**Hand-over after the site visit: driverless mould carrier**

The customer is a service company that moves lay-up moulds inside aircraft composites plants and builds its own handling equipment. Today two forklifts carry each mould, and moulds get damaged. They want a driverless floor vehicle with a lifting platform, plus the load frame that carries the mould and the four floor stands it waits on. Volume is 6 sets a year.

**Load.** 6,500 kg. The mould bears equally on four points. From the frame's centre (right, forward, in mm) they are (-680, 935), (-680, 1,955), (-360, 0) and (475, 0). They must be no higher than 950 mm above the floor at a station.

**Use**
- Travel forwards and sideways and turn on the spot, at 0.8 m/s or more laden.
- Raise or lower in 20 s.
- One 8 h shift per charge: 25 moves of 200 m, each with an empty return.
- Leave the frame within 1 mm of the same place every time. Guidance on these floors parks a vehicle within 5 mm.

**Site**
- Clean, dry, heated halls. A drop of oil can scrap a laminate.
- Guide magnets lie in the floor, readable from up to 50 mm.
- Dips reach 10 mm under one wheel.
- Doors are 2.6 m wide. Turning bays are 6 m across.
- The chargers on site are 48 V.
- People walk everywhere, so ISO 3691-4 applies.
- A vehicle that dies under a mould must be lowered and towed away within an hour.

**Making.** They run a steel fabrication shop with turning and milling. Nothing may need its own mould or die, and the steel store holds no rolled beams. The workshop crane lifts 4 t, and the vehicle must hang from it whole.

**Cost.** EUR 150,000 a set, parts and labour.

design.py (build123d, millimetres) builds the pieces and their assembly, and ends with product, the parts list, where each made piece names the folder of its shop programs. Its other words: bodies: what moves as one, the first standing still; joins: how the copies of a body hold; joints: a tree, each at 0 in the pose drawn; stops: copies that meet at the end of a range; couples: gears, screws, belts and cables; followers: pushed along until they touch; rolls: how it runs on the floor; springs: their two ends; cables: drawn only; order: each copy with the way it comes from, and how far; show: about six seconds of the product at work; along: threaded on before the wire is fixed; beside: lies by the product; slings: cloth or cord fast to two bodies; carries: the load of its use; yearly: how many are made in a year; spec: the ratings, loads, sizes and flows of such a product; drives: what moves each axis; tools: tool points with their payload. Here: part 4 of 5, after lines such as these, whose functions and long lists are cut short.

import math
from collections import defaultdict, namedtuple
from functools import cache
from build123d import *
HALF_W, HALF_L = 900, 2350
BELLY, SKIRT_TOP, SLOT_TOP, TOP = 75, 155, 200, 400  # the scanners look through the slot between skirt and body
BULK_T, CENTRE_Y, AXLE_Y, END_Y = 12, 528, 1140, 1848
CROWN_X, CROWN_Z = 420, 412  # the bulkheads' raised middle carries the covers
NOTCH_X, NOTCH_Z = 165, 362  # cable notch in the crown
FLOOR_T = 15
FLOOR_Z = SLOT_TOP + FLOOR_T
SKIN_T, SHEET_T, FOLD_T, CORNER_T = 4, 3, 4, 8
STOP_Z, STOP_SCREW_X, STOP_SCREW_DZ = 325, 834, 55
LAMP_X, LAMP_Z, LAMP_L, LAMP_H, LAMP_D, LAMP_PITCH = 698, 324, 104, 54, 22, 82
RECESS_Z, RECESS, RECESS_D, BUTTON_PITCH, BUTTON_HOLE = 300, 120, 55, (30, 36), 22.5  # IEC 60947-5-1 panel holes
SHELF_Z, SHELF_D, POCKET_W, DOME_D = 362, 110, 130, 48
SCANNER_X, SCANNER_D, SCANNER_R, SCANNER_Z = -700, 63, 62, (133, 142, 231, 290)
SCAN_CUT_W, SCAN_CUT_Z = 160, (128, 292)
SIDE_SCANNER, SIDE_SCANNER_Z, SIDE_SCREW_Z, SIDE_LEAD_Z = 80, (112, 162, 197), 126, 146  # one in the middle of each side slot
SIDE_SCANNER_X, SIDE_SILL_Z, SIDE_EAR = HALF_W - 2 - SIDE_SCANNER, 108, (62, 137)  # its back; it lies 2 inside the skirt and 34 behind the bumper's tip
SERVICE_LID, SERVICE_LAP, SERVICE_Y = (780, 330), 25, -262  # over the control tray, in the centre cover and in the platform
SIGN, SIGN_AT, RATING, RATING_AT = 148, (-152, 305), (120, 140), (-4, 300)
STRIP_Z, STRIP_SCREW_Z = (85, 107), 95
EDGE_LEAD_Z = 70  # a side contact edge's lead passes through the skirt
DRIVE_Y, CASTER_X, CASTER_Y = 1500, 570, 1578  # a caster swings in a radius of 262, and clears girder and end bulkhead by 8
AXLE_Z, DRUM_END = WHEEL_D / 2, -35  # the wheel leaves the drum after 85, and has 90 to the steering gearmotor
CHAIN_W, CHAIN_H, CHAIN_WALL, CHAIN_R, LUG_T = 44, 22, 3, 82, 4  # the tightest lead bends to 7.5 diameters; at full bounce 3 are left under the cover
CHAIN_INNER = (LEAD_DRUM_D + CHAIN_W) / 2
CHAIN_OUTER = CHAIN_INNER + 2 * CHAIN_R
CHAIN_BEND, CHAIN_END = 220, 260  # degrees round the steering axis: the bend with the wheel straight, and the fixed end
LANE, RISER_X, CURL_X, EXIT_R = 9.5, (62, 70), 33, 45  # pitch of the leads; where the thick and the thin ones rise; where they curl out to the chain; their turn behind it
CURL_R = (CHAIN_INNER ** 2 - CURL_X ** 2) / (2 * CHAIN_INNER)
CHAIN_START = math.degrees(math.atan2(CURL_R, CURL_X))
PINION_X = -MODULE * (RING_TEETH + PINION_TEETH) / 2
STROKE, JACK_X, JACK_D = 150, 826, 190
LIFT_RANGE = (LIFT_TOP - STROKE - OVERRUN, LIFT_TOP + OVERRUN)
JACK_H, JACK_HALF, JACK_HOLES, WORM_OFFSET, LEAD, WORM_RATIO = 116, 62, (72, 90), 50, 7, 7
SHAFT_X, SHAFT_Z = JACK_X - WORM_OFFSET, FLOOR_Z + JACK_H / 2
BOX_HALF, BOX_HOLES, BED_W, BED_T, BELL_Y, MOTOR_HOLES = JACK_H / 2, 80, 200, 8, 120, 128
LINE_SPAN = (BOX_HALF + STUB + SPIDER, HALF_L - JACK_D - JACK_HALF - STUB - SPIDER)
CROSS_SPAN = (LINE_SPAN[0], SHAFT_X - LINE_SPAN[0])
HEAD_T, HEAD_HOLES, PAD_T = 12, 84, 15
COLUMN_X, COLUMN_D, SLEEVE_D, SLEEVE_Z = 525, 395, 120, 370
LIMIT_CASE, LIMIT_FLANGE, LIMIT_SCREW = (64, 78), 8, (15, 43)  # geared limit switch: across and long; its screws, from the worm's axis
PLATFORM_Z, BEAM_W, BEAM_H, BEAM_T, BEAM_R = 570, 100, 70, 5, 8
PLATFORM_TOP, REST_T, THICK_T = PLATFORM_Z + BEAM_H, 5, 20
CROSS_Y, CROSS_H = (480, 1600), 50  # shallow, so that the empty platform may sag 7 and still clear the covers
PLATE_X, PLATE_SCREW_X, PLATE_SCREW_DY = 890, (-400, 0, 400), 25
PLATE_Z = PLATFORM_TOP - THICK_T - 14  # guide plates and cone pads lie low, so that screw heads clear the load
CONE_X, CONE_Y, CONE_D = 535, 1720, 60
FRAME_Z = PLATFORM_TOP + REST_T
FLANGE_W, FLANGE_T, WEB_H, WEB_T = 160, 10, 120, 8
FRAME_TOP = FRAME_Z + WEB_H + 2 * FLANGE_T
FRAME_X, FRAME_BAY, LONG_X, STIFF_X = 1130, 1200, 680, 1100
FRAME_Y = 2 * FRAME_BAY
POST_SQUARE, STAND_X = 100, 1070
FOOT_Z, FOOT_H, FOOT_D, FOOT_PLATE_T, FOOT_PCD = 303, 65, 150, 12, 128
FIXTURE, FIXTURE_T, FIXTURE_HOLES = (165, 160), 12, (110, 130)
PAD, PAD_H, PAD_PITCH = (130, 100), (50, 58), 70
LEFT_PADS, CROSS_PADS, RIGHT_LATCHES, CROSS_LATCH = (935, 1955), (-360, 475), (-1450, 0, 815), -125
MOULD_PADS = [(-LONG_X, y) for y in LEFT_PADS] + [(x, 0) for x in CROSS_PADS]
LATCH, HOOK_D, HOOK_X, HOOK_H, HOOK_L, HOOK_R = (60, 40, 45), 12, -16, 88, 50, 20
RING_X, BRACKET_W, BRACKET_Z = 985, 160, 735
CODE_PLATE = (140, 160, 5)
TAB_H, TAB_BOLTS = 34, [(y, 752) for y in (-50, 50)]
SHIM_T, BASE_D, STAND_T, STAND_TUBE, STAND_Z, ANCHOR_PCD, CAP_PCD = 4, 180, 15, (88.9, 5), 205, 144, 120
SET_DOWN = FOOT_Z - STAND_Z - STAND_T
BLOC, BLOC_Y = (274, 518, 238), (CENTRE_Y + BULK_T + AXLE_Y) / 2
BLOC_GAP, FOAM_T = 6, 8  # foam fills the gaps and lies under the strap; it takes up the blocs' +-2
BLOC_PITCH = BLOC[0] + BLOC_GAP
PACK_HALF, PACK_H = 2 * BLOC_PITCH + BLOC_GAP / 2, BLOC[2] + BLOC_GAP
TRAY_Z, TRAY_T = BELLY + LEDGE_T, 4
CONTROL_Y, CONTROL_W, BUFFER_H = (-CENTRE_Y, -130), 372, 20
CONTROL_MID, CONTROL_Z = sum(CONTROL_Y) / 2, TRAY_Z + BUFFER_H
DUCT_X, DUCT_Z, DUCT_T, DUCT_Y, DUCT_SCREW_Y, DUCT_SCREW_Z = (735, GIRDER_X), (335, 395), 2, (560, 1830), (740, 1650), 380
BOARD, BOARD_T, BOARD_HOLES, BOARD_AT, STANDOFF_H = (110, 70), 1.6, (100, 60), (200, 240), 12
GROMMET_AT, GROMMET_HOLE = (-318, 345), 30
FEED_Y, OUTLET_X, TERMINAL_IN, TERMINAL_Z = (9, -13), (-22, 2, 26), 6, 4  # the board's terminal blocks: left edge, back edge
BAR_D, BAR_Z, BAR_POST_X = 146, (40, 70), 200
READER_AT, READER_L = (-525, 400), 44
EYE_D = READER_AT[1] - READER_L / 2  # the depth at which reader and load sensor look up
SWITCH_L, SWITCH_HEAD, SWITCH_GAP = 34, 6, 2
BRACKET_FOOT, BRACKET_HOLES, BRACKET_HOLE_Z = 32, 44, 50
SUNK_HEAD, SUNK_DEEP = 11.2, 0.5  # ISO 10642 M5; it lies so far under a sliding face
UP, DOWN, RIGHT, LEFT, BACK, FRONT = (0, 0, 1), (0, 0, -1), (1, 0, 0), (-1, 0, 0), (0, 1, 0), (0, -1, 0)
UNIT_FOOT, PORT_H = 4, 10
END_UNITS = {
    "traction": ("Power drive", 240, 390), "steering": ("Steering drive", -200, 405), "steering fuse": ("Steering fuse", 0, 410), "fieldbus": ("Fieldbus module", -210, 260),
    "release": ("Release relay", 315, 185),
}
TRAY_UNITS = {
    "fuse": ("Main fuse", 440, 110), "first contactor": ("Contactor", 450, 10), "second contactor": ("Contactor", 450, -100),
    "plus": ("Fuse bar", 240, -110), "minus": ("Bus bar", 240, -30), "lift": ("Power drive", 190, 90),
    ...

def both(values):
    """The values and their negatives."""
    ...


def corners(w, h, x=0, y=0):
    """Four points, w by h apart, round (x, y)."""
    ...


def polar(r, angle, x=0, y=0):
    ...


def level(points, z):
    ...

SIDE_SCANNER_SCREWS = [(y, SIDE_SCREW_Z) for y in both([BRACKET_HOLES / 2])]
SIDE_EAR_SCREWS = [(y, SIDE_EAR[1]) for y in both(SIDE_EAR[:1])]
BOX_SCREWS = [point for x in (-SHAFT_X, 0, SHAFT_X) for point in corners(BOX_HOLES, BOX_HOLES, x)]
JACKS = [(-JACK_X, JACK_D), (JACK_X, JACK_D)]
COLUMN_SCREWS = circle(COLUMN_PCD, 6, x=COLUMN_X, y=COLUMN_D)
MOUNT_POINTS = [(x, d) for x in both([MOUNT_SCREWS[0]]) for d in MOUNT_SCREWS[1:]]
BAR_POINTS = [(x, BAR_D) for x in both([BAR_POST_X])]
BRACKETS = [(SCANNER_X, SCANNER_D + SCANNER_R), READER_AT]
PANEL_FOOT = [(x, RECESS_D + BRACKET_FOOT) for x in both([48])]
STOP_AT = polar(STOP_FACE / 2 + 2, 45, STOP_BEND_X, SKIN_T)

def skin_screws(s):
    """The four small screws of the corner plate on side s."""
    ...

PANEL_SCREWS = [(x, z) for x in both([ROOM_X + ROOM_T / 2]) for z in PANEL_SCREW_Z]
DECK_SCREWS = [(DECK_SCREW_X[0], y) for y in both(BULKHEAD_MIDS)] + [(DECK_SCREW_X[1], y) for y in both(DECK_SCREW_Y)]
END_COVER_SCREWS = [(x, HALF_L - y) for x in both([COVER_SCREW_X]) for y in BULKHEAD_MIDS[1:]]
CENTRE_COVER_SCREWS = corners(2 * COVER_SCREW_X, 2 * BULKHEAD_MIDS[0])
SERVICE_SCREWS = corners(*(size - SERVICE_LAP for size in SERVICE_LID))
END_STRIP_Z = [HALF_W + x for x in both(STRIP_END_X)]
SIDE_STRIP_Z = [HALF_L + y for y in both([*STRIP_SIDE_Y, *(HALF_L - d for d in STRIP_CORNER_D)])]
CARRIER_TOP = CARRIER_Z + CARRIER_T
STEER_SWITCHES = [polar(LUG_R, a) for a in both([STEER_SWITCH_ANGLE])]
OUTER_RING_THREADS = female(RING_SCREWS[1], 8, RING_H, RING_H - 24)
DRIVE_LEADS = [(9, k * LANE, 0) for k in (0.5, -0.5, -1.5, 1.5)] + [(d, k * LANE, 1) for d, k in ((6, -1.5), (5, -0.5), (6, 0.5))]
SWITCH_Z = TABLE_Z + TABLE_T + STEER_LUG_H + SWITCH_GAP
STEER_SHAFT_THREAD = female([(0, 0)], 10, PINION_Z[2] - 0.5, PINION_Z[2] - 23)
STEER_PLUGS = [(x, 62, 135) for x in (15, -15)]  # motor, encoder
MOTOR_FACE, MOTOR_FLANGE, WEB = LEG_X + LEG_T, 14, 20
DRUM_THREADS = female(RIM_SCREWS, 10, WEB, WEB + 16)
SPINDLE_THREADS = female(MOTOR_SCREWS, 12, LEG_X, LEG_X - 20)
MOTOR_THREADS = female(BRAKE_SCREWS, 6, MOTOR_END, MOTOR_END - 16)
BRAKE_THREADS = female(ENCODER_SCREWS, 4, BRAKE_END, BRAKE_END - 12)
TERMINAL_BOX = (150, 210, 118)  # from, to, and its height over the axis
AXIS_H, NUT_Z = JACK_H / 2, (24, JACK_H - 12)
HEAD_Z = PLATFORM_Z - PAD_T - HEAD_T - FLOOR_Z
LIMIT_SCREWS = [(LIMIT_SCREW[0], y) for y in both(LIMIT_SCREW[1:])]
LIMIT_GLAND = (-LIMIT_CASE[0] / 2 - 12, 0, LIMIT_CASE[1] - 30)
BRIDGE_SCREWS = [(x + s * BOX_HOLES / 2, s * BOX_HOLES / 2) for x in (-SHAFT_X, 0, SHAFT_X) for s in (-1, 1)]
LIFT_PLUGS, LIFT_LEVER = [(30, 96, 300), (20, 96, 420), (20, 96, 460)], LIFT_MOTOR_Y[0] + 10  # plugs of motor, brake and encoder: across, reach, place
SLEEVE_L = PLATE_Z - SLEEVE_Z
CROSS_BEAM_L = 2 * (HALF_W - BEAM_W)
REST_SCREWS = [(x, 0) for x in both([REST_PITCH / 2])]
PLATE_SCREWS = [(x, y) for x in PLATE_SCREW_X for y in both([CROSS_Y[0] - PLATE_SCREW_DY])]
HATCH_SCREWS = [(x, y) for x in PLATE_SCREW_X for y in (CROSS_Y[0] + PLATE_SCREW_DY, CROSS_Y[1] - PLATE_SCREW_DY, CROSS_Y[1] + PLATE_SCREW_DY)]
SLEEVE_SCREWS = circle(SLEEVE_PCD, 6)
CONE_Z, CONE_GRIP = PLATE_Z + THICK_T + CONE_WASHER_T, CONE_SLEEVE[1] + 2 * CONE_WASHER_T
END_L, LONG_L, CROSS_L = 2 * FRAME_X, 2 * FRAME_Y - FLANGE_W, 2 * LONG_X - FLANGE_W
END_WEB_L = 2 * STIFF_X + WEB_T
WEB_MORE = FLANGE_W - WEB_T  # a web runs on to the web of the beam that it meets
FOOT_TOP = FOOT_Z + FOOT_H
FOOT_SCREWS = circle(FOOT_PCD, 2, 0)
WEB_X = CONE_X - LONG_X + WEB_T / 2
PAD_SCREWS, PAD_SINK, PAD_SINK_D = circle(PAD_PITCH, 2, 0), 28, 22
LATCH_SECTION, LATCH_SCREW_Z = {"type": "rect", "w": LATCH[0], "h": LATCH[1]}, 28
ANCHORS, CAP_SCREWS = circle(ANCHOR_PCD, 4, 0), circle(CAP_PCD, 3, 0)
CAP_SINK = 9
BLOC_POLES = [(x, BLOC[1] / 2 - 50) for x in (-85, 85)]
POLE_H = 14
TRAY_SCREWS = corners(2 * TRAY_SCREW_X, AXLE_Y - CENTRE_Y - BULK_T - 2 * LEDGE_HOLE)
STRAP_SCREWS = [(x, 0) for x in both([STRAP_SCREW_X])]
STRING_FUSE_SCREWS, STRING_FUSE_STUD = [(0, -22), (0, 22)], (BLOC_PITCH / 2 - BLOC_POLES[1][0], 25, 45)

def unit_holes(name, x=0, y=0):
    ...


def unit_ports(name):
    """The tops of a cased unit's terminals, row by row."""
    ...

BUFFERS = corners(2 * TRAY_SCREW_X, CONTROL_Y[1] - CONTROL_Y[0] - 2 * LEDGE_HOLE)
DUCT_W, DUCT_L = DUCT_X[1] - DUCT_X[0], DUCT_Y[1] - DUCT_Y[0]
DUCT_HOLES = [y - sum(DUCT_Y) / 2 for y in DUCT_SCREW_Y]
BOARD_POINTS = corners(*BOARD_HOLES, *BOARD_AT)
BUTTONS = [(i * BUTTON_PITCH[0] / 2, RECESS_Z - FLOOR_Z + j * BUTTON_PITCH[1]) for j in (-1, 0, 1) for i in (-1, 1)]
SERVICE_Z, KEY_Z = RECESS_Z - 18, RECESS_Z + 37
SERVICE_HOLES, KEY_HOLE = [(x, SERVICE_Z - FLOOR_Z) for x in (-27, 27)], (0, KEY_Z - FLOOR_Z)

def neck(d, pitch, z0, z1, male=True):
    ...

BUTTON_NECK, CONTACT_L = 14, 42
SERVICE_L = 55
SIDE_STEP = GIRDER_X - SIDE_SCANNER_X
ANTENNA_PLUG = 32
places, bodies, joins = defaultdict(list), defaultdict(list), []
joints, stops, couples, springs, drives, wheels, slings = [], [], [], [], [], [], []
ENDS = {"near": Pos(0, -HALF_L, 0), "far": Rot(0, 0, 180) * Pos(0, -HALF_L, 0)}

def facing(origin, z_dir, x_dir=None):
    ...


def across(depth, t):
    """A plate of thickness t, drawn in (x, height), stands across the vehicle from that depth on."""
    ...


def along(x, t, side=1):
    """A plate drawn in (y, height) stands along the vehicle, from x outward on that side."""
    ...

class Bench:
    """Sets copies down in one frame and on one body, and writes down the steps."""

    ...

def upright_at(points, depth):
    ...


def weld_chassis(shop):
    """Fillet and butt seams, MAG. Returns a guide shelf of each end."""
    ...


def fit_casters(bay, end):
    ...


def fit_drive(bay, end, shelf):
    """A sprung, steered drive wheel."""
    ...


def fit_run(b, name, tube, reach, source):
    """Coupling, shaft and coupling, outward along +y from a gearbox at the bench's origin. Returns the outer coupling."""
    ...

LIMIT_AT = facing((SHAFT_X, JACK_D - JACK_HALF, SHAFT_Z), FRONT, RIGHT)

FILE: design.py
def fit_lift(shop):
    """One motor turns all four jacks, so the platform stays level; one turn of the shafts lifts it 1 mm."""
    c = shop.aside("cross line", Pos(0, 0, SHAFT_Z))
    m = c.at(facing((0, 0, 0), BACK, UP))
    _, cross, pinion = c.step([c.copy("Splitter box", Rot(0, 0, 90)), c.copy("Splitter output", Rot(0, 0, 90), "cross shaft"), m.copy("Splitter input", body="lift rotor")])
    motor = m.step([m.copy("Lift motor"), m.copy("Lift rotor", body="lift rotor")])
    m.screws("Cap screw", 10, 30, level(corners(MOTOR_HOLES, MOTOR_HOLES), BELL_Y + MOTOR_FLANGE))
    line, inputs, outputs = {-1: "left shaft", 1: "right shaft"}, {}, {}
    for s in (-1, 1):
        outer = fit_run(c.at(Rot(0, 0, -90 * s), "cross shaft"), f"cross shaft {s + 2}", "Cross tube", CROSS_SPAN, cross)
        x = c.at(Pos(s * SHAFT_X, 0, 0) * Rot(0, 0, 90 + 90 * s))
        over = Rot(180 * (s > 0), 0, 0)  # the right box lies on its back, so that its shaft turns the other way
        _, inputs[s], outputs[s] = x.step([x.copy("Bevel box", over), x.copy("Bevel input", body="cross shaft"), x.copy("Bevel output", body=line[s])], LEFT, 100)
        joins.append([outer, inputs[s], "clamp"])
    shop.step(["@cross line"])
    shop.screws("Cap screw", 10, 25, level(BOX_SCREWS, FLOOR_Z - BED_T), DOWN)
    shop.put("Cable bridge", Pos(0, 0, SHAFT_Z + BOX_HALF))
    shop.screws("Button screw", 10, 20, level(BRIDGE_SCREWS, SHAFT_Z + BOX_HALF + SHEET_T))
    shop.joint("lift", "slide", "chassis", (COLUMN_X, COLUMN_D - HALF_L, SLEEVE_Z), UP, range=list(LIFT_RANGE), moves="platform")
    shop.joint("cross shaft", "hinge", "chassis", (0, 0, SHAFT_Z), RIGHT)
    shop.joint("lift rotor", "hinge", "chassis", (0, 250, SHAFT_Z), BACK)
    for s in (-1, 1):
        shop.joint(line[s], "hinge", "chassis", (s * SHAFT_X, 0, SHAFT_Z), (0, -s, 0))
    gears = lambda follows, drive, ratio, *between: couples.append({"follows": follows, "drive": drive, "ratio": ratio, "between": list(between), "unit": True})
    for end, frame in ENDS.items():
        e = shop.at(frame)
        for s in (-1, 1):
            side = s if end == "near" else -s
            nut = f"{end} {line[side].split()[0]} nut"
            outer = fit_run(e.at(Pos(s * SHAFT_X, HALF_L, SHAFT_Z) * Rot(0, 0, 180), line[side]), f"{end} {line[side]}", "Line tube", LINE_SPAN, outputs[side])
            j = e.at(Pos(s * JACK_X, JACK_D, FLOOR_Z) * Rot(0, 0, 90 + 90 * s))
            parts = [j.copy("Jack housing"), e.copy("Jack worm", Pos(s * SHAFT_X, JACK_D, SHAFT_Z), line[side]), j.copy("Jack nut", body=nut), j.copy("Jack screw", body="platform")]
            housing, worm, wheel, screw, bellows, clip = e.step([*parts, j.copy("Bellows"), j.copy("Bellows clip")], [(0, -38, 0), (0, 0, 400)])
            j.screws("Cap screw", 12, 35, level(corners(*JACK_HOLES), -FLOOR_T), DOWN)
            j.put("Jack tube", way=DOWN, travel=200)
            j.joint(nut, "hinge", "chassis", (0, 0, AXIS_H), UP)
            joins.extend([[outer, worm, "clamp"], [clip, bellows, "clamp"], [screw, bellows, "clamp"]])
            slings.append([bellows, "chassis", "platform"])  # a bellows, fast at both ends; it folds, and the collars meet before it is taut
            if (end, s) == ("near", 1):
                k = e.at(LIMIT_AT)
                k.step([k.copy("Limit switch case"), k.copy("Limit switch shaft", body=line[side])], [(0, 0, 20), (0, 400, 0)])
                k.screws("Cap screw", 6, 16, level(LIMIT_SCREWS, LIMIT_FLANGE))
            if (end, s) == ("near", -1):
                stops.extend([{"joint": "lift", "at": LIFT_RANGE[1], "between": [screw, wheel]}, {"joint": "lift", "at": LIFT_RANGE[0], "between": [screw, housing]}])
                gears(nut, "lift", -360 / LEAD, wheel, screw)
                gears(line[-1], nut, WORM_RATIO, worm, wheel)
                gears("cross shaft", line[-1], 1, inputs[-1], outputs[-1])
                gears(line[1], "cross shaft", 1, outputs[1], inputs[1])
                gears("lift rotor", "cross shaft", 5, pinion, cross)
            else:
                gears(nut, line[side], 1 / WORM_RATIO, wheel, worm)
        e.put("Guide column", Pos(COLUMN_X, COLUMN_D, FLOOR_Z))
        e.screws("Cap screw", 10, 35, level(COLUMN_SCREWS, SLOT_TOP), DOWN)
    # 12.7 Nm x 5 at 1 mm a turn, with 0.21 of it left after gears, worms and threads
    drives.append({"joint": "lift", "by": motor, "rated": 82000, "peak": 150000, "speed": 10, "brake": True})


def fit_units(b, units):
    for name, x, y in units.values():
        b.put(name, Pos(x, y, TRAY_T))
        b.screws("Cap screw", 4, 8, level(unit_holes(name, x, y), TRAY_T + UNIT_FOOT))


def fit_control_tray(shop):
    c = shop.at(Pos(0, CONTROL_MID, CONTROL_Z))
    c.step([c.copy("Buffer", Pos(*at, -BUFFER_H)) for at in BUFFERS], travel=40)
    c.put("Control tray")
    c.screws("Cap screw", 6, 10, level(BUFFERS, TRAY_T))
    fit_units(c, TRAY_UNITS)


def fit_end_electrics(e, end):
    t = e.at(Pos(0, HALF_L - BLOC_Y, TRAY_Z))
    tray = t.put("Battery tray")
    for y in both([(BLOC[1] + BLOC_GAP) / 2]):
        t.put("Tray pad", Pos(0, y, FOLD_T), glue=[tray])
    t.screws("Cap screw", 6, 12, level(TRAY_SCREWS, FOLD_T))
    for k in range(4):
        x = (k - 1.5) * BLOC_PITCH
        bloc = t.put("Battery", Pos(x, 0, FOLD_T))
        for s in (-1, 1) if k == 0 else (1,):
            t.put("Battery spacer", Pos(x + s * BLOC_PITCH / 2, 0, FOLD_T), (s, 0, 0), 20, glue=[bloc])
    lid = t.aside(f"{end} strap", Pos(0, 0, FOLD_T + PACK_H))
    lid.put("Strap pad", way=DOWN, glue=[lid.put("Battery strap")])
    t.step([f"@{end} strap"])
    t.screws("Cap screw", 8, 20, level(STRAP_SCREWS, 2 * FOLD_T))
    t.nuts("Locking nut M8", level(STRAP_SCREWS, 0), DOWN)
    t.put("String fuse", Pos(0, 0, 2 * FOLD_T + PACK_H))
    t.screws("Cap screw", 4, 8, level(STRING_FUSE_SCREWS, 2 * FOLD_T + PACK_H + UNIT_FOOT))
    for s in (-1, 1):
        d = e.at(Pos(s * sum(DUCT_X) / 2, HALF_L - sum(DUCT_Y) / 2, DUCT_Z[0]) * Rot(0, 0, 90 - 90 * s))
        d.put("Cable duct")
        d.screws("Cap screw", 5, 10, [(DUCT_W / 2 - DUCT_T, y, DUCT_SCREW_Z - DUCT_Z[0]) for y in DUCT_HOLES], LEFT)

    e.step([e.copy("Sensor post", Pos(*at, BAR_Z[1])) for at in BAR_POINTS], DOWN)
    e.screws("Cap screw", 8, 30, level(BAR_POINTS, FLOOR_Z))
    e.put("Magnet sensor", Pos(0, BAR_D, BAR_Z[0]), DOWN)
    e.screws("Button screw", 8, 45, level(BAR_POINTS, BAR_Z[0]), DOWN)

    m = e.aside(f"{end} mounting plate", Pos(0, 0, FLOOR_Z))
    plate = m.put("Mounting plate")
    for at in BOARD_POINTS:
        m.put("Standoff", Pos(*at, 0), DOWN, 20, press=[plate])
    m.put("Grommet", Pos(*GROMMET_AT, 0), travel=20, snap=[plate])
    m.put("Output board", Pos(*BOARD_AT, STANDOFF_H))
    m.screws("Cap screw", 3, 8, level(BOARD_POINTS, STANDOFF_H + BOARD_T))
    fit_units(m, END_UNITS)
    e.step([f"@{end} mounting plate"], [(0, 0, 20), (0, -20, 0), (0, 0, 400)])
    e.screws("Cap screw", 6, 16, level(MOUNT_POINTS, FLOOR_Z + TRAY_T))

    for (x, depth), name in zip(BRACKETS, ("scanner", "reader")):
        s = e.aside(f"{end} {name}", Pos(x, depth, FLOOR_Z))
        s.put("Sensor bracket")
        if name == "scanner":
            s.step([s.copy("Scanner body", Pos(0, 0, -FLOOR_Z)), s.copy("Scanner window", Pos(0, -SCANNER_R, -FLOOR_Z))], FRONT)
        else:
            s.put("Barcode reader" if end == "near" else "Load sensor", way=FRONT)
        s.screws("Cap screw", 5, 12, [(dx, FOLD_T, BRACKET_HOLE_Z) for dx in both([BRACKET_HOLES / 2])], BACK)
        e.step([f"@{end} {name}"], FRONT if name == "scanner" else UP)
        e.screws("Cap screw", 6, 16, [(x + dx, depth + BRACKET_FOOT, FLOOR_Z + FOLD_T) for dx in both([BRACKET_HOLES / 2])])

    k = e.at(Pos(SIDE_SCANNER_X, HALF_L, 0) * Rot(0, 0, 90))
    g = k.aside(f"{end} side scanner")
    g.put("Side scanner bracket", across(0, SHEET_T))
    g.step([g.copy("Side scanner body"), g.copy("Side scanner window", Pos(0, -SIDE_SCANNER / 2, 0))], FRONT, 100)
    g.screws("Cap screw", 5, 12, upright_at(SIDE_SCANNER_SCREWS, SHEET_T), BACK)
    k.step([f"@{end} side scanner"], [(0, 0, -2), (0, SIDE_SCANNER, 0), (0, 0, -300)])
    k.screws("Cap screw", 6, 12, upright_at(SIDE_EAR_SCREWS, SHEET_T - SIDE_STEP), BACK)

    r = e.aside(f"{end} recess", Pos(-COLUMN_X, RECESS_D, FLOOR_Z))
    back = r.put("Button plate" if end == "near" else "Service plate")
    r.put("Recess shroud", facing((0, 0, RECESS_Z - FLOOR_Z), FRONT, RIGHT), FRONT, weld=[back])  # TIG
    e.step([f"@{end} recess"])
    e.screws("Cap screw", 6, 16, [(x - COLUMN_X, d, FLOOR_Z + SHEET_T) for x, d in PANEL_FOOT])
    r = e.at(Pos(-COLUMN_X, RECESS_D, FLOOR_Z))
    panel = lambda at, depth: facing((at[0], depth, at[1]), FRONT, RIGHT)
    if end == "near":
        r.step([r.copy("Push button", panel(at, 0)) for at in BUTTONS], FRONT, 100)
        r.step([r.copy("Contact block", panel(at, SHEET_T)) for at in BUTTONS], BACK, 30)
    else:
        r.step([r.copy(name, panel(at, SHEET_T)) for name, at in zip(("Isolator", "Charging socket"), SERVICE_HOLES)], BACK, 60)
        r.step([r.copy("Ring nut", panel(at, 0)) for at in SERVICE_HOLES], FRONT, 100)
        r.put("Release key switch", panel(KEY_HOLE, 0), FRONT, 100)
        r.put("Release contacts", panel(KEY_HOLE, SHEET_T), BACK, 30)

    for s in (-1, 1):
        k = e.at(facing((s * STOP_AT[0], STOP_AT[1], STOP_Z), (s, -1, 0)))
        k.step([k.copy("Stop collar"), k.copy("Stop mushroom")], travel=80)
        k.put("Stop contacts", Pos(0, 0, -SHEET_T), DOWN, 20)
        k = e.at(facing((s * LAMP_X, LAMP_D, LAMP_Z), FRONT, RIGHT))
        k.step([k.copy("Lamp base"), k.copy("Lamp lens", Pos(0, 0, LAMP_D - 5))], travel=60)
        k.screws("Cap screw", 4, 20, [(x, 0, LAMP_D - 11) for x in both([LAMP_PITCH / 2])])
        k.nuts("Locking nut M4", [(x, 0, -SHEET_T) for x in both([LAMP_PITCH / 2])], DOWN)
    e.put("Antenna", Pos(COLUMN_X, DOME_D, SHELF_Z), travel=100)
    e.put("Thin nut M16", Pos(COLUMN_X, DOME_D, SHELF_Z - FOLD_T - 8), DOWN, 30)


def fit_skins(e, end):
    for s, name in ((-1, "Scanner corner plate"), (1, "Antenna corner plate" if end == "near" else "Crank corner plate")):
        plate = e.put(name, across(0, SKIN_T), FRONT)
        e.screws("Button screw", 5, 16, upright_at(skin_screws(s), 0), FRONT)
        e.nuts("Locking nut M5", upright_at(skin_screws(s), SKIN_T + SHEET_T), BACK)
    if end == "far":
        e.put("Crank plug", Pos(SHAFT_X, 0, SHAFT_Z) * across(0, SKIN_T), FRONT, 20, snap=[plate])
    panel = e.put("Centre panel", across(-SHEET_T, SHEET_T), FRONT)
    e.screws("Button screw", 6, 20, upright_at(PANEL_SCREWS, -SHEET_T), FRONT)
    for name, (x, z) in (("Warning sign", SIGN_AT), ("Rating plate", RATING_AT)):
        e.put(name, Pos(x, 0, z) * across(-SHEET_T - 1, 1), FRONT, glue=[panel])
    for name, place, holes_at in (("End", facing((HALF_W, 0, 0), LEFT, FRONT), END_STRIP_Z), ("Side", facing((HALF_W, 2 * HALF_L, 0), FRONT, RIGHT), SIDE_STRIP_Z)):
        k = e.at(place)
        k.put(f"{name} contact edge", way=RIGHT)
        k.put(f"{name} strip", way=RIGHT)
        k.screws("Button screw", 5, 12, [(6, STRIP_SCREW_Z, z) for z in holes_at], RIGHT)
    e.put("End cover", Pos(0, 0, CROWN_Z))
    e.screws("Button screw", 6, 16, level(END_COVER_SCREWS, CROWN_Z + SHEET_T))
    d = e.at(Pos(0, HALF_L, TOP))
    d.put("Side deck")
    d.screws("Button screw", 6, 12, level(DECK_SCREWS, SHEET_T))


def fit_service_lid(b, z):
    lid = b.at(Pos(0, SERVICE_Y, z))
    lid.put("Service lid")
    lid.screws("Button screw", 5, 8, level(SERVICE_SCREWS, SHEET_T))


def fit_platform(shop):
    b = shop.aside("platform", body="platform")
    mid, inset = PLATFORM_Z + BEAM_H / 2, HALF_W - BEAM_W / 2
    side = lambda: facing((inset, 2 * HALF_L, mid), FRONT, RIGHT)
    sides = [b.at(ENDS["near"]).put("Platform side", side())]
    cross = {y: b.put("Platform cross beam", facing((-CROSS_BEAM_L / 2, y, PLATFORM_TOP - CROSS_H / 2), RIGHT, BACK), weld=sides) for y in both(CROSS_Y)}
    jack_beams = {end: b.at(frame).put("Jack beam", facing((-CROSS_BEAM_L / 2, JACK_D, mid), RIGHT, BACK), weld=sides) for end, frame in ENDS.items()}
    sides.append(b.at(ENDS["far"]).put("Platform side", side(), RIGHT, weld=[*cross.values(), *jack_beams.values()]))
    cone_pads = {}
    for end, frame in ENDS.items():
        e, beam = b.at(frame), cross[CROSS_Y[1] * (1 if end == "far" else -1)]
        front = e.put("Platform end", facing((HALF_W, BEAM_W / 2, mid), LEFT, FRONT), FRONT, weld=sides)
        for s in (-1, 1):
            e.put("Jack pad", Pos(s * JACK_X, JACK_D, PLATFORM_Z - PAD_T), DOWN, weld=[front, jack_beams[end], sides[(s < 0) == (end == "near")]])
        e.put("Guide plate", Pos(COLUMN_X, COLUMN_D, PLATE_Z), weld=[jack_beams[end], beam])
        cone_pads[end] = e.put("Cone pad", Pos(-CONE_X, HALF_L - CONE_Y, PLATE_Z), weld=[jack_beams[end], beam])
    for end, frame in ENDS.items():
        g = b.at(frame * Pos(COLUMN_X, COLUMN_D, SLEEVE_Z))
        sleeve = g.put("Guide sleeve", way=DOWN)
        g.screws("Cap screw", 10, 40, level(SLEEVE_SCREWS, SLEEVE_L + THICK_T))
        g.put("Sleeve bush", way=DOWN, press=[sleeve])
        c = b.at(frame * Pos(-CONE_X, HALF_L - CONE_Y, PLATE_Z))
        bush, _ = c.step([c.copy("Cone bush"), c.copy("Cone sleeve")], travel=40)
        joins.append([bush, cone_pads[end], "press"])
        c.put("Cone washer", Pos(0, 0, THICK_T), travel=40)
        c = c.at(Pos(0, 0, CONE_Z - PLATE_Z))
        c.put("Locating cone")
        c.put("Cone washer", Pos(0, 0, -CONE_GRIP), DOWN, 60)
        c.put("Washer M20", Pos(0, 0, -CONE_GRIP - 3), DOWN, 60)
        c.put("Nut M20", Pos(0, 0, -CONE_GRIP - 21), DOWN, 60)  # with threadlocker
        for x in both([LONG_X]):
            r = b.at(frame * Pos(x, JACK_D, PLATFORM_TOP))
            r.put("Rest pad")
            r.screws("Sunk screw", 5, 10, level(REST_SCREWS, REST_T - SUNK_DEEP))
    shop.step(["@platform"])
    for frame in ENDS.values():
        shop.at(frame, "platform").screws("Hex bolt", 10, 25, level([p for at in JACKS for p in corners(HEAD_HOLES, HEAD_HOLES, *at)], FLOOR_Z + HEAD_Z), DOWN)
    for name, screws, turn in (("Platform plate", PLATE_SCREWS, 0), ("Platform hatch", HATCH_SCREWS, 0), ("Platform hatch", HATCH_SCREWS, 180)):
        d = shop.at(Pos(0, 0, PLATFORM_TOP) * Rot(0, 0, turn), "platform")
        sheet = d.put(name)
        d.screws("Button screw", 5, 10, level(screws, SHEET_T))
        for x in both([LONG_X]):
            for y in CROSS_Y[1:] if screws is HATCH_SCREWS else both([CROSS_Y[0] - PLATE_SCREW_DY]):
                d.put("Glide pad", Pos(x, y, SHEET_T), travel=20, glue=[sheet])
    fit_service_lid(shop.at(body="platform"), PLATFORM_TOP + SHEET_T)


def weld_beam(b, name, pieces, lengths, web_turn=0):
    """An I-beam of bottom flange, web and top flange, along the bench's y."""
    g, made = b.aside(name), []
    heights = (FLANGE_T / 2, FLANGE_T + WEB_H / 2, WEB_H + 1.5 * FLANGE_T)
    for piece, length, z, turn in zip(pieces, (*lengths, lengths[0]), heights, (0, web_turn, 0)):
        made.append(g.put(piece, Rot(0, 0, turn) * facing((0, -length / 2, FRAME_Z + z), BACK, LEFT), weld=made[-1:]))
    return made


def fit_load_frame(shop):
    b = shop.aside("load frame", body="load frame")
    meet = lambda one, other: joins.extend([p, q, "weld"] for p, q in zip(one, other))
    longs = {-1: weld_beam(b.at(Pos(-LONG_X, 0, 0)), "left beam", ("Long flange", "Long web", "Long pad flange"), (LONG_L, LONG_L + WEB_MORE))}
    b.step(["@left beam"])
    crosses = []
    for k, top in enumerate(("Cross flange", "Cross pad flange", "Cross latch flange")):
        crosses.append(weld_beam(b.at(Pos(0, (k - 1) * FRAME_BAY, 0) * Rot(0, 0, -90)), f"cross beam {k + 1}", ("Cross flange", "Cross web", top), (CROSS_L, CROSS_L + WEB_MORE)))
        b.step([f"@cross beam {k + 1}"], RIGHT)
    longs[1] = weld_beam(b.at(Pos(LONG_X, 0, 0)), "right beam", ("Long flange", "Long web", "Long latch flange"), (LONG_L, LONG_L + WEB_MORE), 180)
    b.step(["@right beam"], RIGHT)
    for beam in crosses:
        meet(beam, longs[-1])
        meet(beam, longs[1])
    plates = {}
    for end, frame in ENDS.items():
        e = b.at(frame * Pos(0, HALF_L - FRAME_Y, 0))
        beam = weld_beam(e.at(Rot(0, 0, -90)), f"{end} beam", ("End flange", "End web", "End flange"), (END_L, END_WEB_L))
        e.step([f"@{end} beam"], FRONT)
        for s in (-1, 1):
            meet(beam, longs[s])
            for x, k in ((STIFF_X, -1), (STIFF_X, 1), (LONG_X, -1), (RING_X, 1)):
                rib = e.put("Stiffener", facing((s * x - k * WEB_T / 2, k * WEB_T / 2, FRAME_Z + FLANGE_T), (k, 0, 0), (0, k, 0)), (0, k, 0), 150, weld=beam)
            leg = e.put("Frame leg", Pos(s * STAND_X, 0, FOOT_TOP + FOOT_PLATE_T), DOWN, weld=beam[:1])
            plates[end, s] = e.put("Foot plate", Pos(s * STAND_X, 0, FOOT_TOP), DOWN, weld=[leg])
            r = e.at(Pos(s * RING_X, FLANGE_W / 2 + 22, FRAME_TOP - 22))
            eye, _ = r.step([r.copy("Load ring block"), r.copy("Load ring")], BACK)
            joins.extend([eye, other, "weld"] for other in (beam[2], rib))
        c, long = b.at(frame * Pos(-CONE_X, HALF_L - CONE_Y, FRAME_Z)), longs[-1 if end == "near" else 1]
        locator = c.put("Hole locator" if end == "near" else "Slot locator", way=RIGHT, weld=long[:1])
        gussets = [c.put("Locator gusset", across(y, WEB_T), [(0, 0, 8), (400, 0, 0)], weld=[locator, *long[:2]]) for y in (-BRACKET_W / 2, BRACKET_W / 2 - WEB_T)]
        roof = c.put("Locator roof", Pos(0, 0, BRACKET_Z - FRAME_Z - WEB_T), RIGHT, weld=gussets)
        t = c.at(Pos(0, 0, -FRAME_Z) * along(WEB_X, WEB_T))
        t.put("Locator tab", weld=[roof])
        t.screws("Hex bolt", 10, 16, level(TAB_BOLTS, WEB_T), travel=200)
        b.at(frame).put("Code plate", Pos((FLANGE_W + CODE_PLATE[0]) / 2 - LONG_X, EYE_D, FRAME_Z), DOWN, weld=long[:1])
    for (end, s) in plates:
        f = b.at(ENDS[end] * Pos(s * STAND_X, HALF_L - FRAME_Y, FOOT_Z))
        f.put("Flat foot" if s < 0 else "Vee foot" if end == "near" else "Cup foot", way=DOWN)
        f.screws("Cap screw", 8, 25, level(FOOT_SCREWS, FOOT_H + FOOT_PLATE_T))
    latches = [(LONG_X, y) for y in RIGHT_LATCHES] + [(CROSS_LATCH, FRAME_BAY)]
    for k, at in enumerate(MOULD_PADS + latches):
        f = b.at(Pos(*at, FRAME_TOP + FIXTURE_T))
        g = f.aside(f"fixture {k + 1}")
        g.put("Pad riser" if at in MOULD_PADS else "Latch block", weld=[g.put("Fixture base", Pos(0, 0, -FIXTURE_T))])
        f.step([f"@fixture {k + 1}"])
        f.screws("Cap screw", 10, 25, level(corners(*FIXTURE_HOLES), 0))
        if at in MOULD_PADS:
            f.put("Mould pad", Pos(0, 0, PAD_H[0]))
            f.step([f.copy("Washer M10", Pos(*p)) for p in level(PAD_SCREWS, sum(PAD_H) - PAD_SINK)], travel=40)
            f.screws("Cap screw", 10, 50, level(PAD_SCREWS, sum(PAD_H) - PAD_SINK + 2))
        else:
            f.put("Latch hook", Pos(HOOK_X, 0, 0))
            f.screws("Hex bolt", 8, 20, [(HOOK_X, -HOOK_D / 2 - 20, LATCH_SCREW_Z)], FRONT)
    shop.step(["@load frame"])
    # The frame only rests on the platform's pads and cones; this slide is the platform sinking away under it
    shop.joint("load frame", "slide", "platform", (-CONE_X, -CONE_Y, FRAME_Z), UP, range=[0, -LIFT_RANGE[0] - SET_DOWN], lifts_off=True)


def set_pedestals(shop):
    """Returns their copies."""
    before = len(bodies["chassis"])
    for end, frame in ENDS.items():
        for s in (-1, 1):
            f = shop.at(frame * Pos(s * STAND_X, HALF_L - FRAME_Y, 0))
            g = f.aside(f"{end} pedestal {s + 2}")
            base = g.put("Pedestal base", Pos(0, 0, SHIM_T))
            tube = g.put("Pedestal tube", Pos(0, 0, SHIM_T + STAND_T), weld=[base])
            g.put("Pedestal flange", Pos(0, 0, STAND_Z - STAND_T), weld=[tube])
            g.put("Flat cap" if s < 0 else "Cone cap", Pos(0, 0, STAND_Z))
            g.screws("Cap screw", 8, 20, level(CAP_SCREWS, STAND_Z + STAND_T - CAP_SINK))
            joins.append([base, f.put("Pedestal shim"), "rests"])  # the base stands on its shim, and the anchors also hold it down
            f.step([f"@{end} pedestal {s + 2}"])
            anchors = ANCHORS if (end, s) == ("far", 1) else ANCHORS[::2]  # the cup's pedestal is pushed both ways, and has all four
            f.step([f.copy("Floor anchor", Pos(*at, 0)) for at in anchors], travel=60)
    return bodies["chassis"][before:]


order = []
shop = Bench(Location(), "chassis", order)
guide_shelves = weld_chassis(shop)
for end, frame in ENDS.items():
    bay = shop.at(frame * Pos(0, HALF_L - DRIVE_Y, 0))
    fit_casters(bay, end)
    fit_drive(bay, end, guide_shelves[end])
fit_lift(shop)
fit_control_tray(shop)
for end, frame in ENDS.items():
    fit_end_electrics(shop.at(frame), end)
for end, frame in ENDS.items():
    fit_skins(shop.at(frame), end)
shop.put("Centre cover", Pos(0, 0, CROWN_Z))
shop.screws("Button screw", 6, 16, level(CENTRE_COVER_SCREWS, CROWN_Z + SHEET_T))
fit_service_lid(shop, CROWN_Z + SHEET_T)
fit_platform(shop)
pedestals = set_pedestals(shop)
fit_load_frame(shop)


# ================================================================ harness
# The cables are tied every 200 to the ducts, the bridge and the trays; ties, lugs and plugs are not drawn
cables, to = [], dict
BLACK_LEAD, RED_LEAD, MOTOR_LEAD, BUS_LEAD = "black rubber", "red rubber", "orange rubber", "#5b3a80 rubber"
MAIN, HEAVY, CHARGE, BEND = 18, 12, 9, 3.2  # 95, 35 and 16 mm2; the bend radius in diameters
LINK_Z = TRAY_Z + 2 * FOLD_T + PACK_H + STRING_FUSE_STUD[2]
DUCT_END, LAYER_Z = HALF_L - DUCT_Y[0], (CARRIER_TOP + 7.6, CARRIER_TOP + 15.3)  # the two layers in the energy chain


def run(*way):
    """The corners of a cable. Each item is a point, or names the coordinates that change."""
    points = []
    for item in way:
        point = tuple(item.get(k, v) for k, v in zip("xyz", points[-1])) if isinstance(item, dict) else tuple(item)
        points += [point] * (not points or math.dist(point, points[-1]) > 0.01)
    return points


def onto(end):
    """Over a terminal and down onto it."""
    return to(x=end[0], y=end[1]), end


def rounded(d, *way):
    """The stations (point, heading) of a cable whose corners are rounded."""
    points = [Vector(p) for p in run(*way)]
    heads = [(q - p).normalized() for p, q in zip(points, points[1:])]
    stations = [(points[0], heads[0])]
    for corner, before, after in zip(points[1:], heads, heads[1:]):
        tangent = BEND * d * math.tan(math.radians(before.get_angle(after)) / 2)
        if tangent > 0.01:
            stations += [(corner - before * tangent, before), (corner + after * tangent, after)]
    return [*stations, (points[-1], heads[-1])]


def curve(centre, r, a0, a1, z):
    """The stations of a level arc, after its start."""
    count = math.ceil(abs(a1 - a0) / 45)
    angles = [a0 + (a1 - a0) * k / count for k in range(1, count + 1)]
    return [(Vector(*polar(r, a, *centre), z), Vector(*polar(1, a + math.copysign(90, a1 - a0)))) for a in angles]


def cable(b, d, finish, *stretches):
    """stretches: each a body, and the stations that it carries."""
    through = [[body, [round(v, 2) for v in b.point(*p)], b.way(head)] for body, stations in stretches for p, head in stations]
    cables.append({"d": d, "finish": finish, "through": through})


def lay(b, d, *way, finish=BLACK_LEAD):
    """A cable that is tied to the chassis."""
    cable(b, d, finish, ("chassis", rounded(d, *way)))


def port(unit, k):
    """A terminal of a unit in an end compartment, or on the control tray."""
    (name, x, y), base = (END_UNITS[unit], (0, 0, FLOOR_Z)) if unit in END_UNITS else (TRAY_UNITS[unit], (0, CONTROL_MID, CONTROL_Z))
    return tuple(Vector(unit_ports(name)[k]) + Vector(x, y, TRAY_T) + Vector(base))


TERMINALS_Z = FLOOR_Z + STANDOFF_H + BOARD_T + TERMINAL_Z
LAMP_FEED, BRAKE_FEED = ((BOARD_AT[0] - BOARD[0] / 2 + 1, BOARD_AT[1] + y, TERMINALS_Z) for y in FEED_Y)
OUTLETS = [(BOARD_AT[0] + x, BOARD_AT[1] + BOARD[1] / 2 - 1, TERMINALS_Z) for x in OUTLET_X]


def wire_drive(e, end):
    """All leads of a drive are gripped in the turntable's window, and run through the energy chain to the carrier; they are chain cables, the motor's single cores."""
    mid, carrier = HALF_L - DRIVE_Y, f"{end} suspension"
    axis = (0, mid)

    def lead(k, source, target, finish=BLACK_LEAD):
        d, lane, layer = DRIVE_LEADS[k]
        z, bend = LAYER_Z[layer], polar(CHAIN_INNER + CHAIN_R, CHAIN_BEND, *axis)
        turning = rounded(d, *source, to(y=mid + lane), to(x=RISER_X[layer]), to(z=z), to(x=CURL_X))
        turning += curve((CURL_X, mid + CURL_R), CURL_R - lane, 270, CHAIN_START, z) + curve(axis, CHAIN_INNER - lane, CHAIN_START, CHAIN_BEND - 360, z)
        lying = curve(bend, CHAIN_R + lane, CHAIN_BEND - 180, CHAIN_BEND, z) + curve(axis, CHAIN_OUTER + lane, CHAIN_BEND, CHAIN_END + 2, z)
        lying += curve(polar(CHAIN_OUTER + EXIT_R, CHAIN_END + 2, *axis), EXIT_R - lane, CHAIN_END - 178, 0, z)
        cable(e, d, finish, (f"{end} steering", turning), (carrier, lying), ("chassis", rounded(d, lying[-1][0], *target)[1:]))

    for k, (_, lane, _) in enumerate(DRIVE_LEADS[:3]):
        x, y, _ = terminal = port("traction", 6 + k)
        lead(k, [(TERMINAL_BOX[0], mid + lane, 258)], [to(y=y + LANE * k), to(x=x - 45), *onto(terminal)], MOTOR_LEAD)
    straight = lambda terminal: [to(y=terminal[1]), *onto(terminal)]
    for k, (x, y, z), high, (far_x, far_y), terminal in ((3, STEER_PLUGS[0], 274, (205, 122), 3), (6, STEER_PLUGS[1], 282, (215, 132), 1)):  # round the wheel and its leg
        lead(k, [(PINION_X + x, mid + y, z), to(z=high), to(y=mid + far_y), to(x=far_x)], straight(port("steering", terminal)), MOTOR_LEAD if k == 3 else BLACK_LEAD)
    for k, x, r, terminal in ((4, 281, 28, port("traction", 1)), (5, 247, 65, port("release", 1))):  # encoder and brake
        lane = DRIVE_LEADS[k][1]
        lead(k, [(x, mid + lane, AXLE_Z + math.sqrt(r ** 2 - lane ** 2)), to(z=282)], straight(terminal))
    (x, front), (_, back), z = *STEER_SWITCHES, SWITCH_Z + SWITCH_L + SWITCH_HEAD / 2
    for k, y, way, depth in ((21, front, (), 330), (22, back, (to(y=mid + 150), to(x=158, y=mid)), 316)):
        stations = rounded(4, (x, mid + y - 9.8, z), *way, to(y=580), to(y=530, z=NOTCH_Z + 8), to(y=depth), to(x=port("fieldbus", k)[0]), *onto(port("fieldbus", k)))
        cable(e, 4, BLACK_LEAD, (carrier, stations[:1 + 2 * len(way)]), ("chassis", stations[1 + 2 * len(way):]))


SERVICE_BACK, CONTACT_BACK = RECESS_D + SHEET_T + SERVICE_L, RECESS_D + SHEET_T + CONTACT_L

def wire_end(e, end):
    bus = lambda k, z: (port("fieldbus", k), to(z=z))
    aside = lambda k, z: (*bus(k, z), to(y=200), to(x=-350), to(x=-400, y=231))  # round the other plugs to the window's front lane
    lay(e, 10, port("traction", 5), to(z=335), *onto(port("steering fuse", 1)), finish=RED_LEAD)
    lay(e, 10, port("steering fuse", 0), to(z=335), *onto(port("steering", 5)), finish=RED_LEAD)
    lay(e, 10, port("traction", 2), to(z=335), to(x=200, y=390), to(x=-120), *onto(port("steering", 4)))
    lay(e, 6, *bus(20, 330), to(y=port("traction", 0)[1]), *onto(port("traction", 0)), finish=BUS_LEAD)
    lay(e, 6, *bus(18, 315), *onto(port("steering", 2)), finish=BUS_LEAD)
    lay(e, 6, *bus(23, 305), to(x=80, y=LAMP_FEED[1]), to(z=TERMINALS_Z), LAMP_FEED)
    lay(e, 6, *bus(19, 305), to(x=-145, y=260), to(x=-40), to(x=80, y=BRAKE_FEED[1]), to(z=TERMINALS_Z), BRAKE_FEED)
    for s, outlet, e_stop in ((-1, OUTLETS[0], bus(4, 370)), (1, OUTLETS[1], bus(9, 361))):
        lay(e, 5, outlet, to(y=295), to(z=380), to(x=outlet[0] + s * 60, y=255), to(x=s * LAMP_X), to(y=70), to(z=LAMP_Z), to(y=LAMP_D))
        contacts, clear = (polar(-reach, -45, *STOP_AT) for reach in (SHEET_T + CONTACT_L, SHEET_T + CONTACT_L + 30))
        loop = [(s * x, y, 376) for x, y in (polar(62, 105 - 30 * k, JACK_X, JACK_D) for k in range(8))]  # the spare length lies round the bellows
        lay(e, 5, *e_stop, to(x=s * 722), *loop, to(x=s * 750), to(y=clear[1], z=STOP_Z), to(x=s * clear[0]), (s * contacts[0], contacts[1], STOP_Z))
    lay(e, 6, *bus(0, 335), to(x=SCANNER_X + 25), *onto((SCANNER_X + 25, SCANNER_D + 45, SCANNER_Z[3])))
    lay(e, 5, *bus(3, 361), to(x=-462), to(y=READER_AT[1] - 22), to(z=270), to(x=READER_AT[0] + 32))
    lay(e, 6, *bus(10, 346), to(x=COLUMN_X), to(y=130), to(z=300), to(y=DOME_D), to(z=SHELF_Z - ANTENNA_PLUG))
    lay(e, 5, OUTLETS[2], to(y=295), to(z=300), to(x=port("release", 0)[0]), *onto(port("release", 0)))
    down = lambda k, dx, z: (*bus(k, 305), to(x=GROMMET_AT[0] + dx, y=GROMMET_AT[1]), to(z=z))
    lay(e, 5, *down(12, -7, 100), to(y=100), to(x=SCANNER_X - SCANNER_R - 10), to(y=60), to(y=30, z=SCAN_CUT_Z[0] + 8), to(y=-11), to(z=STRIP_Z[0] - 0.5))  # out past the scanner to the end contact edge
    lay(e, 5, *down(13, 0, 100), to(x=-240, y=BAR_D), to(z=BAR_Z[1]), finish=BUS_LEAD)
    lay(e, 5, *down(14, 7, 120), to(x=860), to(z=EDGE_LEAD_Z), to(x=HALF_W))  # side contact edge
    if end == "near":
        x, y, z = (LIMIT_AT * Pos(*LIMIT_GLAND)).position
        lay(e, 6, *bus(11, 337), to(x=660), to(z=z), to(y=y), to(x=x))
        blocks = [(x - COLUMN_X, CONTACT_BACK, z + FLOOR_Z) for x, z in BUTTONS]  # each row of two buttons has its own port
        for row, (left, right) in enumerate(zip(blocks[::2], blocks[1::2])):
            lay(e, 5, *aside(5 + row, 361 + 9 * row), to(x=right[0] + 5), to(y=190 - 25 * row), to(z=right[2]), to(y=right[1]))
            lay(e, 3, (right[0] - 4, *right[1:]), to(y=right[1] + 14), to(x=left[0] + 4), to(y=left[1]))
    else:  # the release key's monitor contact, and the charging socket's pilot contacts
        lay(e, 5, *aside(5, 361), to(x=-COLUMN_X - 5), to(y=190), to(y=140, z=KEY_Z + 5), to(y=CONTACT_BACK))
        lay(e, 5, *aside(6, 370), to(x=SERVICE_HOLES[1][0] - COLUMN_X), to(y=165), to(z=SERVICE_Z + 12), to(y=SERVICE_BACK))


def trunks(e):
    """The cables that leave an end, as far as the inner mouth of their duct."""
    out = lambda *way: run(*(e.point(*p) for p in run(*way, to(y=DUCT_END))))
    back = lambda k, dx, z: (SERVICE_HOLES[k][0] - COLUMN_X + dx, SERVICE_BACK, z)
    main = lambda dx, lane, x: out(back(0, dx, SERVICE_Z - 22), to(y=lane - 42), to(y=lane, z=368), to(x=x))
    charge = lambda dx, z, x: out(back(1, dx, SERVICE_Z - 16), to(y=309), to(z=z), to(x=x))
    return {
        "plus": out(port("traction", 4), to(z=344), to(x=400, y=300), to(x=760)), "minus": out(port("traction", 3), to(z=344), to(x=380, y=275), to(x=785)),
        "24 V": out(port("fieldbus", 1), to(z=343), to(x=-780)), "bus": out(port("fieldbus", 2), to(z=352), to(x=-797)),
        "to isolator": main(-13, 270, -799), "from isolator": main(13, 291, -779), "charge plus": charge(-10, 343, -764), "charge minus": charge(10, 354, -751),
        "release": out(port("release", 2), to(z=300), to(y=257), to(z=341), to(x=805)),
        "key": out((5 - COLUMN_X, CONTACT_BACK, KEY_Z - 5), to(y=190), to(x=-472, y=240, z=310), to(y=309), to(z=366), to(x=-750)),
    }


def wire_battery(e):
    """Links four blocs in series, with the string's fuse in the middle; returns the string's minus and plus leads, as far as the centre bay."""
    poles = [((k - 1.5) * BLOC_PITCH + x, HALF_L - BLOC_Y + y, TRAY_Z + FOLD_T + BLOC[2] + POLE_H) for k in range(4) for x, y in BLOC_POLES]
    for k in (1, 5):
        lay(e, HEAVY, poles[k], to(z=LINK_Z), *onto(poles[k + 1]))
    for k in (3, 4):
        lay(e, HEAVY, poles[k], to(z=LINK_Z), to(y=HALF_L - BLOC_Y + STRING_FUSE_STUD[1]))
    return [[e.point(*p) for p in run(pole, to(z=LINK_Z), to(y=HALF_L - CENTRE_Y + 10))] for pole in (poles[0], poles[-1])]


for end, frame in ENDS.items():
    wire_drive(shop.at(frame), end)
    wire_end(shop.at(frame), end)
near, far = (trunks(shop.at(frame)) | dict(zip(("battery minus", "battery plus"), wire_battery(shop.at(frame)))) for frame in ENDS.values())
# Lift motor, its brake and its encoder
brake_lead = (port("lift release", 2), to(z=245), to(y=-140), to(x=250))
for d, source, (_, x, y) in zip((24, 5, 6), ([port("lift", 7)], brake_lead, [port("lift", 8)]), LIFT_PLUGS):
    lay(shop, d, *source, to(z=350), to(y=y - 180), to(y=y, z=SHAFT_Z), to(x=x), finish=MOTOR_LEAD if d > 9 else BLACK_LEAD)
lay(shop, 5, port("lift", 9), to(z=255), to(y=-165), to(x=port("lift release", 1)[0]), *onto(port("lift release", 1)))
# The release battery: its charge, the key, and the three relays
lay(shop, 5, port("converter", 5), to(z=278), to(y=-378, x=-130), to(x=-470), *onto(port("release battery", 1)))
lay(shop, 6, *far["key"], to(y=470), to(x=port("release battery", 4)[0]), *onto(port("release battery", 4)))
lay(shop, 5, *near["release"], to(y=-505), to(z=305), to(x=-400), to(x=port("release battery", 0)[0], z=290), *onto(port("release battery", 0)))
lay(shop, 5, *far["release"], to(y=0), to(y=-100, z=362), to(y=-180), to(x=port("release battery", 3)[0]), *onto(port("release battery", 3)))
lay(shop, 5, port("release battery", 5), to(z=251), *onto(port("lift release", 0)))
# Battery strings to the main fuse and the minus bar
lay(shop, HEAVY, *near["battery plus"], to(y=-400), *onto(port("fuse", 1)), finish=RED_LEAD)
lay(shop, HEAVY, *near["battery minus"], to(y=-430), to(y=-360, z=290), *onto(port("minus", 2)))
lay(shop, HEAVY, *far["battery minus"], to(y=-140), to(x=port("minus", 5)[0]), *onto(port("minus", 5)))
lay(shop, HEAVY, *far["battery plus"], to(y=-120), to(y=-232, z=200), to(x=330), *onto(port("fuse", 0)), finish=RED_LEAD)
# Main fuse, isolator, both contactors, plus bar
lay(shop, MAIN, *far["to isolator"], to(y=-120), to(y=port("fuse", 3)[1], z=315), *onto(port("fuse", 3)), finish=RED_LEAD)
lay(shop, MAIN, *far["from isolator"], to(y=port("first contactor", 4)[1]), *onto(port("first contactor", 4)), finish=RED_LEAD)
lay(shop, MAIN, port("first contactor", 0), to(z=285), *onto(port("second contactor", 4)), finish=RED_LEAD)
lay(shop, MAIN, port("second contactor", 0), to(z=285), *onto(port("plus", 4)), finish=RED_LEAD)
# The charging socket joins behind the isolator, through its own fuse
lay(shop, CHARGE, port("first contactor", 3), to(z=260), *onto(port("charge fuse", 1)), finish=RED_LEAD)
lay(shop, CHARGE, *far["charge plus"], to(y=port("charge fuse", 0)[1]), *onto(port("charge fuse", 0)), finish=RED_LEAD)
lay(shop, CHARGE, *far["charge minus"], to(y=540), to(y=480, z=342), to(y=400), to(x=port("minus", 4)[0]), *onto(port("minus", 4)))
# The precharge unit bridges the second contactor
lay(shop, 6, port("second contactor", 3), to(z=256), to(y=-478), to(x=50), to(y=port("precharge", 2)[1]), *onto(port("precharge", 2)), finish=RED_LEAD)
lay(shop, 6, port("precharge", 1), to(z=238), to(y=-290), to(x=30), to(y=-400), to(x=130), *onto(port("plus", 1)), finish=RED_LEAD)
# 48 V from the bars to the drives
lay(shop, HEAVY, port("plus", 0), to(z=225), *onto(port("lift", 0)), finish=RED_LEAD)
lay(shop, HEAVY, port("minus", 0), to(z=225), *onto(port("lift", 1)))
lay(shop, HEAVY, *near["plus"], to(y=-490), to(x=290), *onto(port("plus", 3)), finish=RED_LEAD)
lay(shop, HEAVY, *near["minus"], to(y=port("minus", 6)[1]), *onto(port("minus", 6)))
lay(shop, HEAVY, *far["plus"], to(y=-240), to(y=-440, z=310), *onto(port("plus", 2)), finish=RED_LEAD)
lay(shop, HEAVY, *far["minus"], to(y=-200), to(y=-340, z=305), to(x=180), *onto(port("minus", 3)))
# The converter is fed ahead of the contactors through its own fuse; its 24 V outputs
lay(shop, 7, *near["24 V"], to(y=-460), *onto(port("converter", 0)))
lay(shop, 7, *far["24 V"], to(y=-240), to(y=port("converter", 6)[1], z=315), *onto(port("converter", 6)))
lay(shop, 6, port("first contactor", 2), to(z=246), to(y=-280), to(x=-45), *onto(port("converter fuse", 1)), finish=RED_LEAD)
lay(shop, 6, port("converter fuse", 0), to(z=190), to(y=-370), *onto(port("converter", 7)), finish=RED_LEAD)
lay(shop, 6, port("minus", 1), to(z=190), to(x=100, y=-420), *onto(port("converter", 3)))
lay(shop, 5, port("converter", 1), to(z=225), to(y=-490), to(x=-270), *onto(port("safety", 3)))
lay(shop, 5, port("converter", 4), to(z=195), to(y=-249), *onto(port("computer", 3)))
# Safety bus, Ethernet, CANopen, the side scanners and the coils
lay(shop, 7, *near["bus"], to(y=-520), to(y=-460, z=315), *onto(port("safety", 0)), finish=BUS_LEAD)
lay(shop, 7, *far["bus"], to(y=430), to(x=port("safety", 7)[0]), *onto(port("safety", 7)), finish=BUS_LEAD)
lay(shop, 6, port("computer", 1), to(z=230), *onto(port("safety", 6)), finish=BUS_LEAD)
lay(shop, 5, port("gyro", 0), to(z=215), *onto(port("computer", 2)), finish=BUS_LEAD)
lay(shop, 6, port("safety", 9), to(z=230), to(y=-215), to(x=40), *onto(port("lift", 5)), finish=BUS_LEAD)
for s, k in ((-1, 5), (1, 8)):
    lay(shop, 6, (s * SIDE_SCANNER_X, 0, SIDE_LEAD_Z), to(x=port("safety", k)[0]), to(y=-121), to(z=240), *onto(port("safety", k)), finish=BUS_LEAD)
lay(shop, 5, port("safety", 1), to(z=265), to(y=-280), to(x=port("first contactor", 1)[0]), *onto(port("first contactor", 1)))
lay(shop, 5, port("safety", 2), to(z=245), to(y=-490), to(x=port("second contactor", 2)[0]), *onto(port("second contactor", 2)))
lay(shop, 5, port("safety", 4), to(z=238), to(x=-200), to(y=port("precharge", 0)[1]), *onto(port("precharge", 0)))

# ================================================================ what each piece is
YELLOW, GREY, RED = "#dcb400 paint", "#9b9ea1 paint", "#b22a2e paint"
S355, S235, BRONZE, STAINLESS, GALVANISED = "structural steel S355", "mild steel S235", "phosphor bronze", "stainless steel 304", "galvanised steel DX51D"
MADE = [
    (S355, YELLOW, ["Side girder", "Side channel", "Side skirt", "Centre bulkhead", "Axle bulkhead", "End bulkhead", "Ledge", "Lift bed", "End floor", "Compartment wall", "Bay wall",
                    "Corner side", "Tow block", "Scanner sill", "Fixed deck", "Deck rib", "Guide shelf", "Jacking pad", "Platform side", "Platform end", "Platform cross beam",
                    "Jack beam", "Jack pad", "Guide plate", "Cone pad", "Guide sleeve"]),
    (S235, YELLOW, ["Corner cap", "Stop plate", "Lamp bracket", "Antenna shelf", "Guide lid", "Slot wall", "Slot corner", "End skirt", "Scanner corner skirt", "Antenna corner skirt",
                    "Scanner corner plate", "Antenna corner plate", "Crank corner plate", "Centre panel", "Side deck", "End cover", "Centre cover", "Service lid", "Platform plate", "Platform hatch"]),
    (S355, "dark grey paint", ["Carrier", "Turntable", "Wheel leg", "Leg gusset", "Steering lug", "Line tube", "Cross tube", "Shaft stub"]),
    (S235, "dark grey paint", ["Battery tray", "Battery strap", "Sensor bracket", "Side scanner bracket"]),
    (S355, "zinc steel", ["Cone washer"]),
    ("steel C45", "zinc steel", ["Post guide", "Spring seat"]),
    ("steel C45", "blackened steel", ["Ring gear", "Flat foot", "Flat cap"]),
    ("alloy steel 42CrMo4", "blackened steel", ["Pinion"]),
    ("alloy steel 42CrMo4", "chrome", ["Suspension post", "Guide column"]),
    ("alloy steel 42CrMo4", "steel", ["Locating cone", "Vee foot", "Cup foot", "Cone cap"]),
    (BRONZE, "bronze", ["Sleeve bush"]),
    ("spring steel", "black paint", ["Suspension spring"]),
    (GALVANISED, "zinc steel", ["Control tray", "Cable duct", "Cable bridge", "Mounting plate"]),
    (STAINLESS, "stainless steel", ["Button plate", "Service plate", "Recess shroud", "Latch hook"]),
    ("aluminium 6063-T6", "aluminium", ["End strip", "Side strip", "Sensor post"]),
    ("aluminium 5052-H32", "white paint", ["Warning sign", "Rating plate"]),
    ("FR4", "green", ["Output board"]),
    (S355, GREY, ["End flange", "End web", "Long flange", "Long pad flange", "Long latch flange", "Long web", "Cross flange", "Cross pad flange", "Cross latch flange", "Cross web",
                  "Stiffener", "Frame leg", "Foot plate", "Hole locator", "Slot locator", "Locator gusset", "Locator roof", "Locator tab", "Code plate", "Fixture base", "Pad riser", "Latch block"]),
    ("TPU", "#77786c plastic", ["Mould pad"]),
    ("PETG", "black plastic", ["Lead drum"]),
    ("acetal (POM)", "white plastic", ["Chain guide"]),
    (S235, RED, ["Pedestal base", "Pedestal tube", "Pedestal flange"]),
    (GALVANISED, "zinc steel", ["Pedestal shim"]),
]
pieces = {name: {"folder": name.lower().replace(" ", "_"), "material": material, "finish": finish} for material, finish, names in MADE for name in names}


def buy(name, **parts):
    """The parts of one bought unit: (material, finish, grams) or (material, finish, grams, threads)."""
    for part, (material, finish, grams, *threads) in parts.items():
        pieces[part.replace("_", " ")] = {"bought": name, "material": material, "finish": finish, "grams": grams, **({"threads": threads[0]} if threads else {})}


buy("four-wheel heavy-duty swivel castor 6500 kg, crowned polyurethane wheels 250 x 80 of 1700 kg each, plate 200 x 160",
    Caster_plate=("steel", "zinc steel", 5900), Caster_fork=("steel", "zinc steel", 17000), Caster_wheel=("cast iron", "#a8703a plastic", 11000))
buy("PTFE-lined wrapped bush ISO 3547 45 x 50 x 40", Post_bush=("steel", "steel", 110))
buy("rod wiper 45 x 55 x 7 in a steel case", Post_wiper=("rubber NBR", "black rubber", 14))
buy("planetary wheel hub gearbox 47:1, 900 Nm, tapered roller bearings, lip seal",
    Hub_spindle=("steel", "black paint", 11000, SPINDLE_THREADS), Hub_drum=("steel", "black paint", 7500, DRUM_THREADS), Hub_sun=("steel", "steel", 750))
buy("brushless traction motor 48 V 3 kW, 3000 rpm, 9.5 Nm", Traction_motor=("aluminium", "black paint", 12000, MOTOR_THREADS), Traction_rotor=("steel", "steel", 5800))
buy("spring-applied brake 24 V 30 W, 16 Nm, with hand release", Traction_brake=("steel", "zinc steel", 2900, BRAKE_THREADS))
buy("hollow-shaft incremental encoder 5 V, 2048 lines", Traction_encoder=("aluminium", "aluminium", 200))
buy("hub-fitting drive wheel 300 x 100, 2000 kg, polyurethane tread cast on a steel centre, 8 holes on 194",
    Wheel_centre=("steel", "black paint", 11000), Tyre=("polyurethane", "#a8703a plastic", 2500))
buy("servo gearmotor 48 V 1 kW, planetary gear 100:1, 120 Nm, absolute encoder",
    Steering_gearmotor=("steel", "black paint", 9800), Steering_output=("steel", "steel", 700, STEER_SHAFT_THREAD))
buy("sealed four-point ball slewing ring bearing 170 x 270 x 34, with dowel holes", Slewing_inner_ring=("steel", "steel", 3500), Slewing_outer_ring=("steel", "steel", 4200, OUTER_RING_THREADS))
buy("inductive proximity switch M12 x 1, 24 V, range 4", Proximity_switch=("brass", "chrome", 30, neck(12, 1, 0, SWITCH_L)))
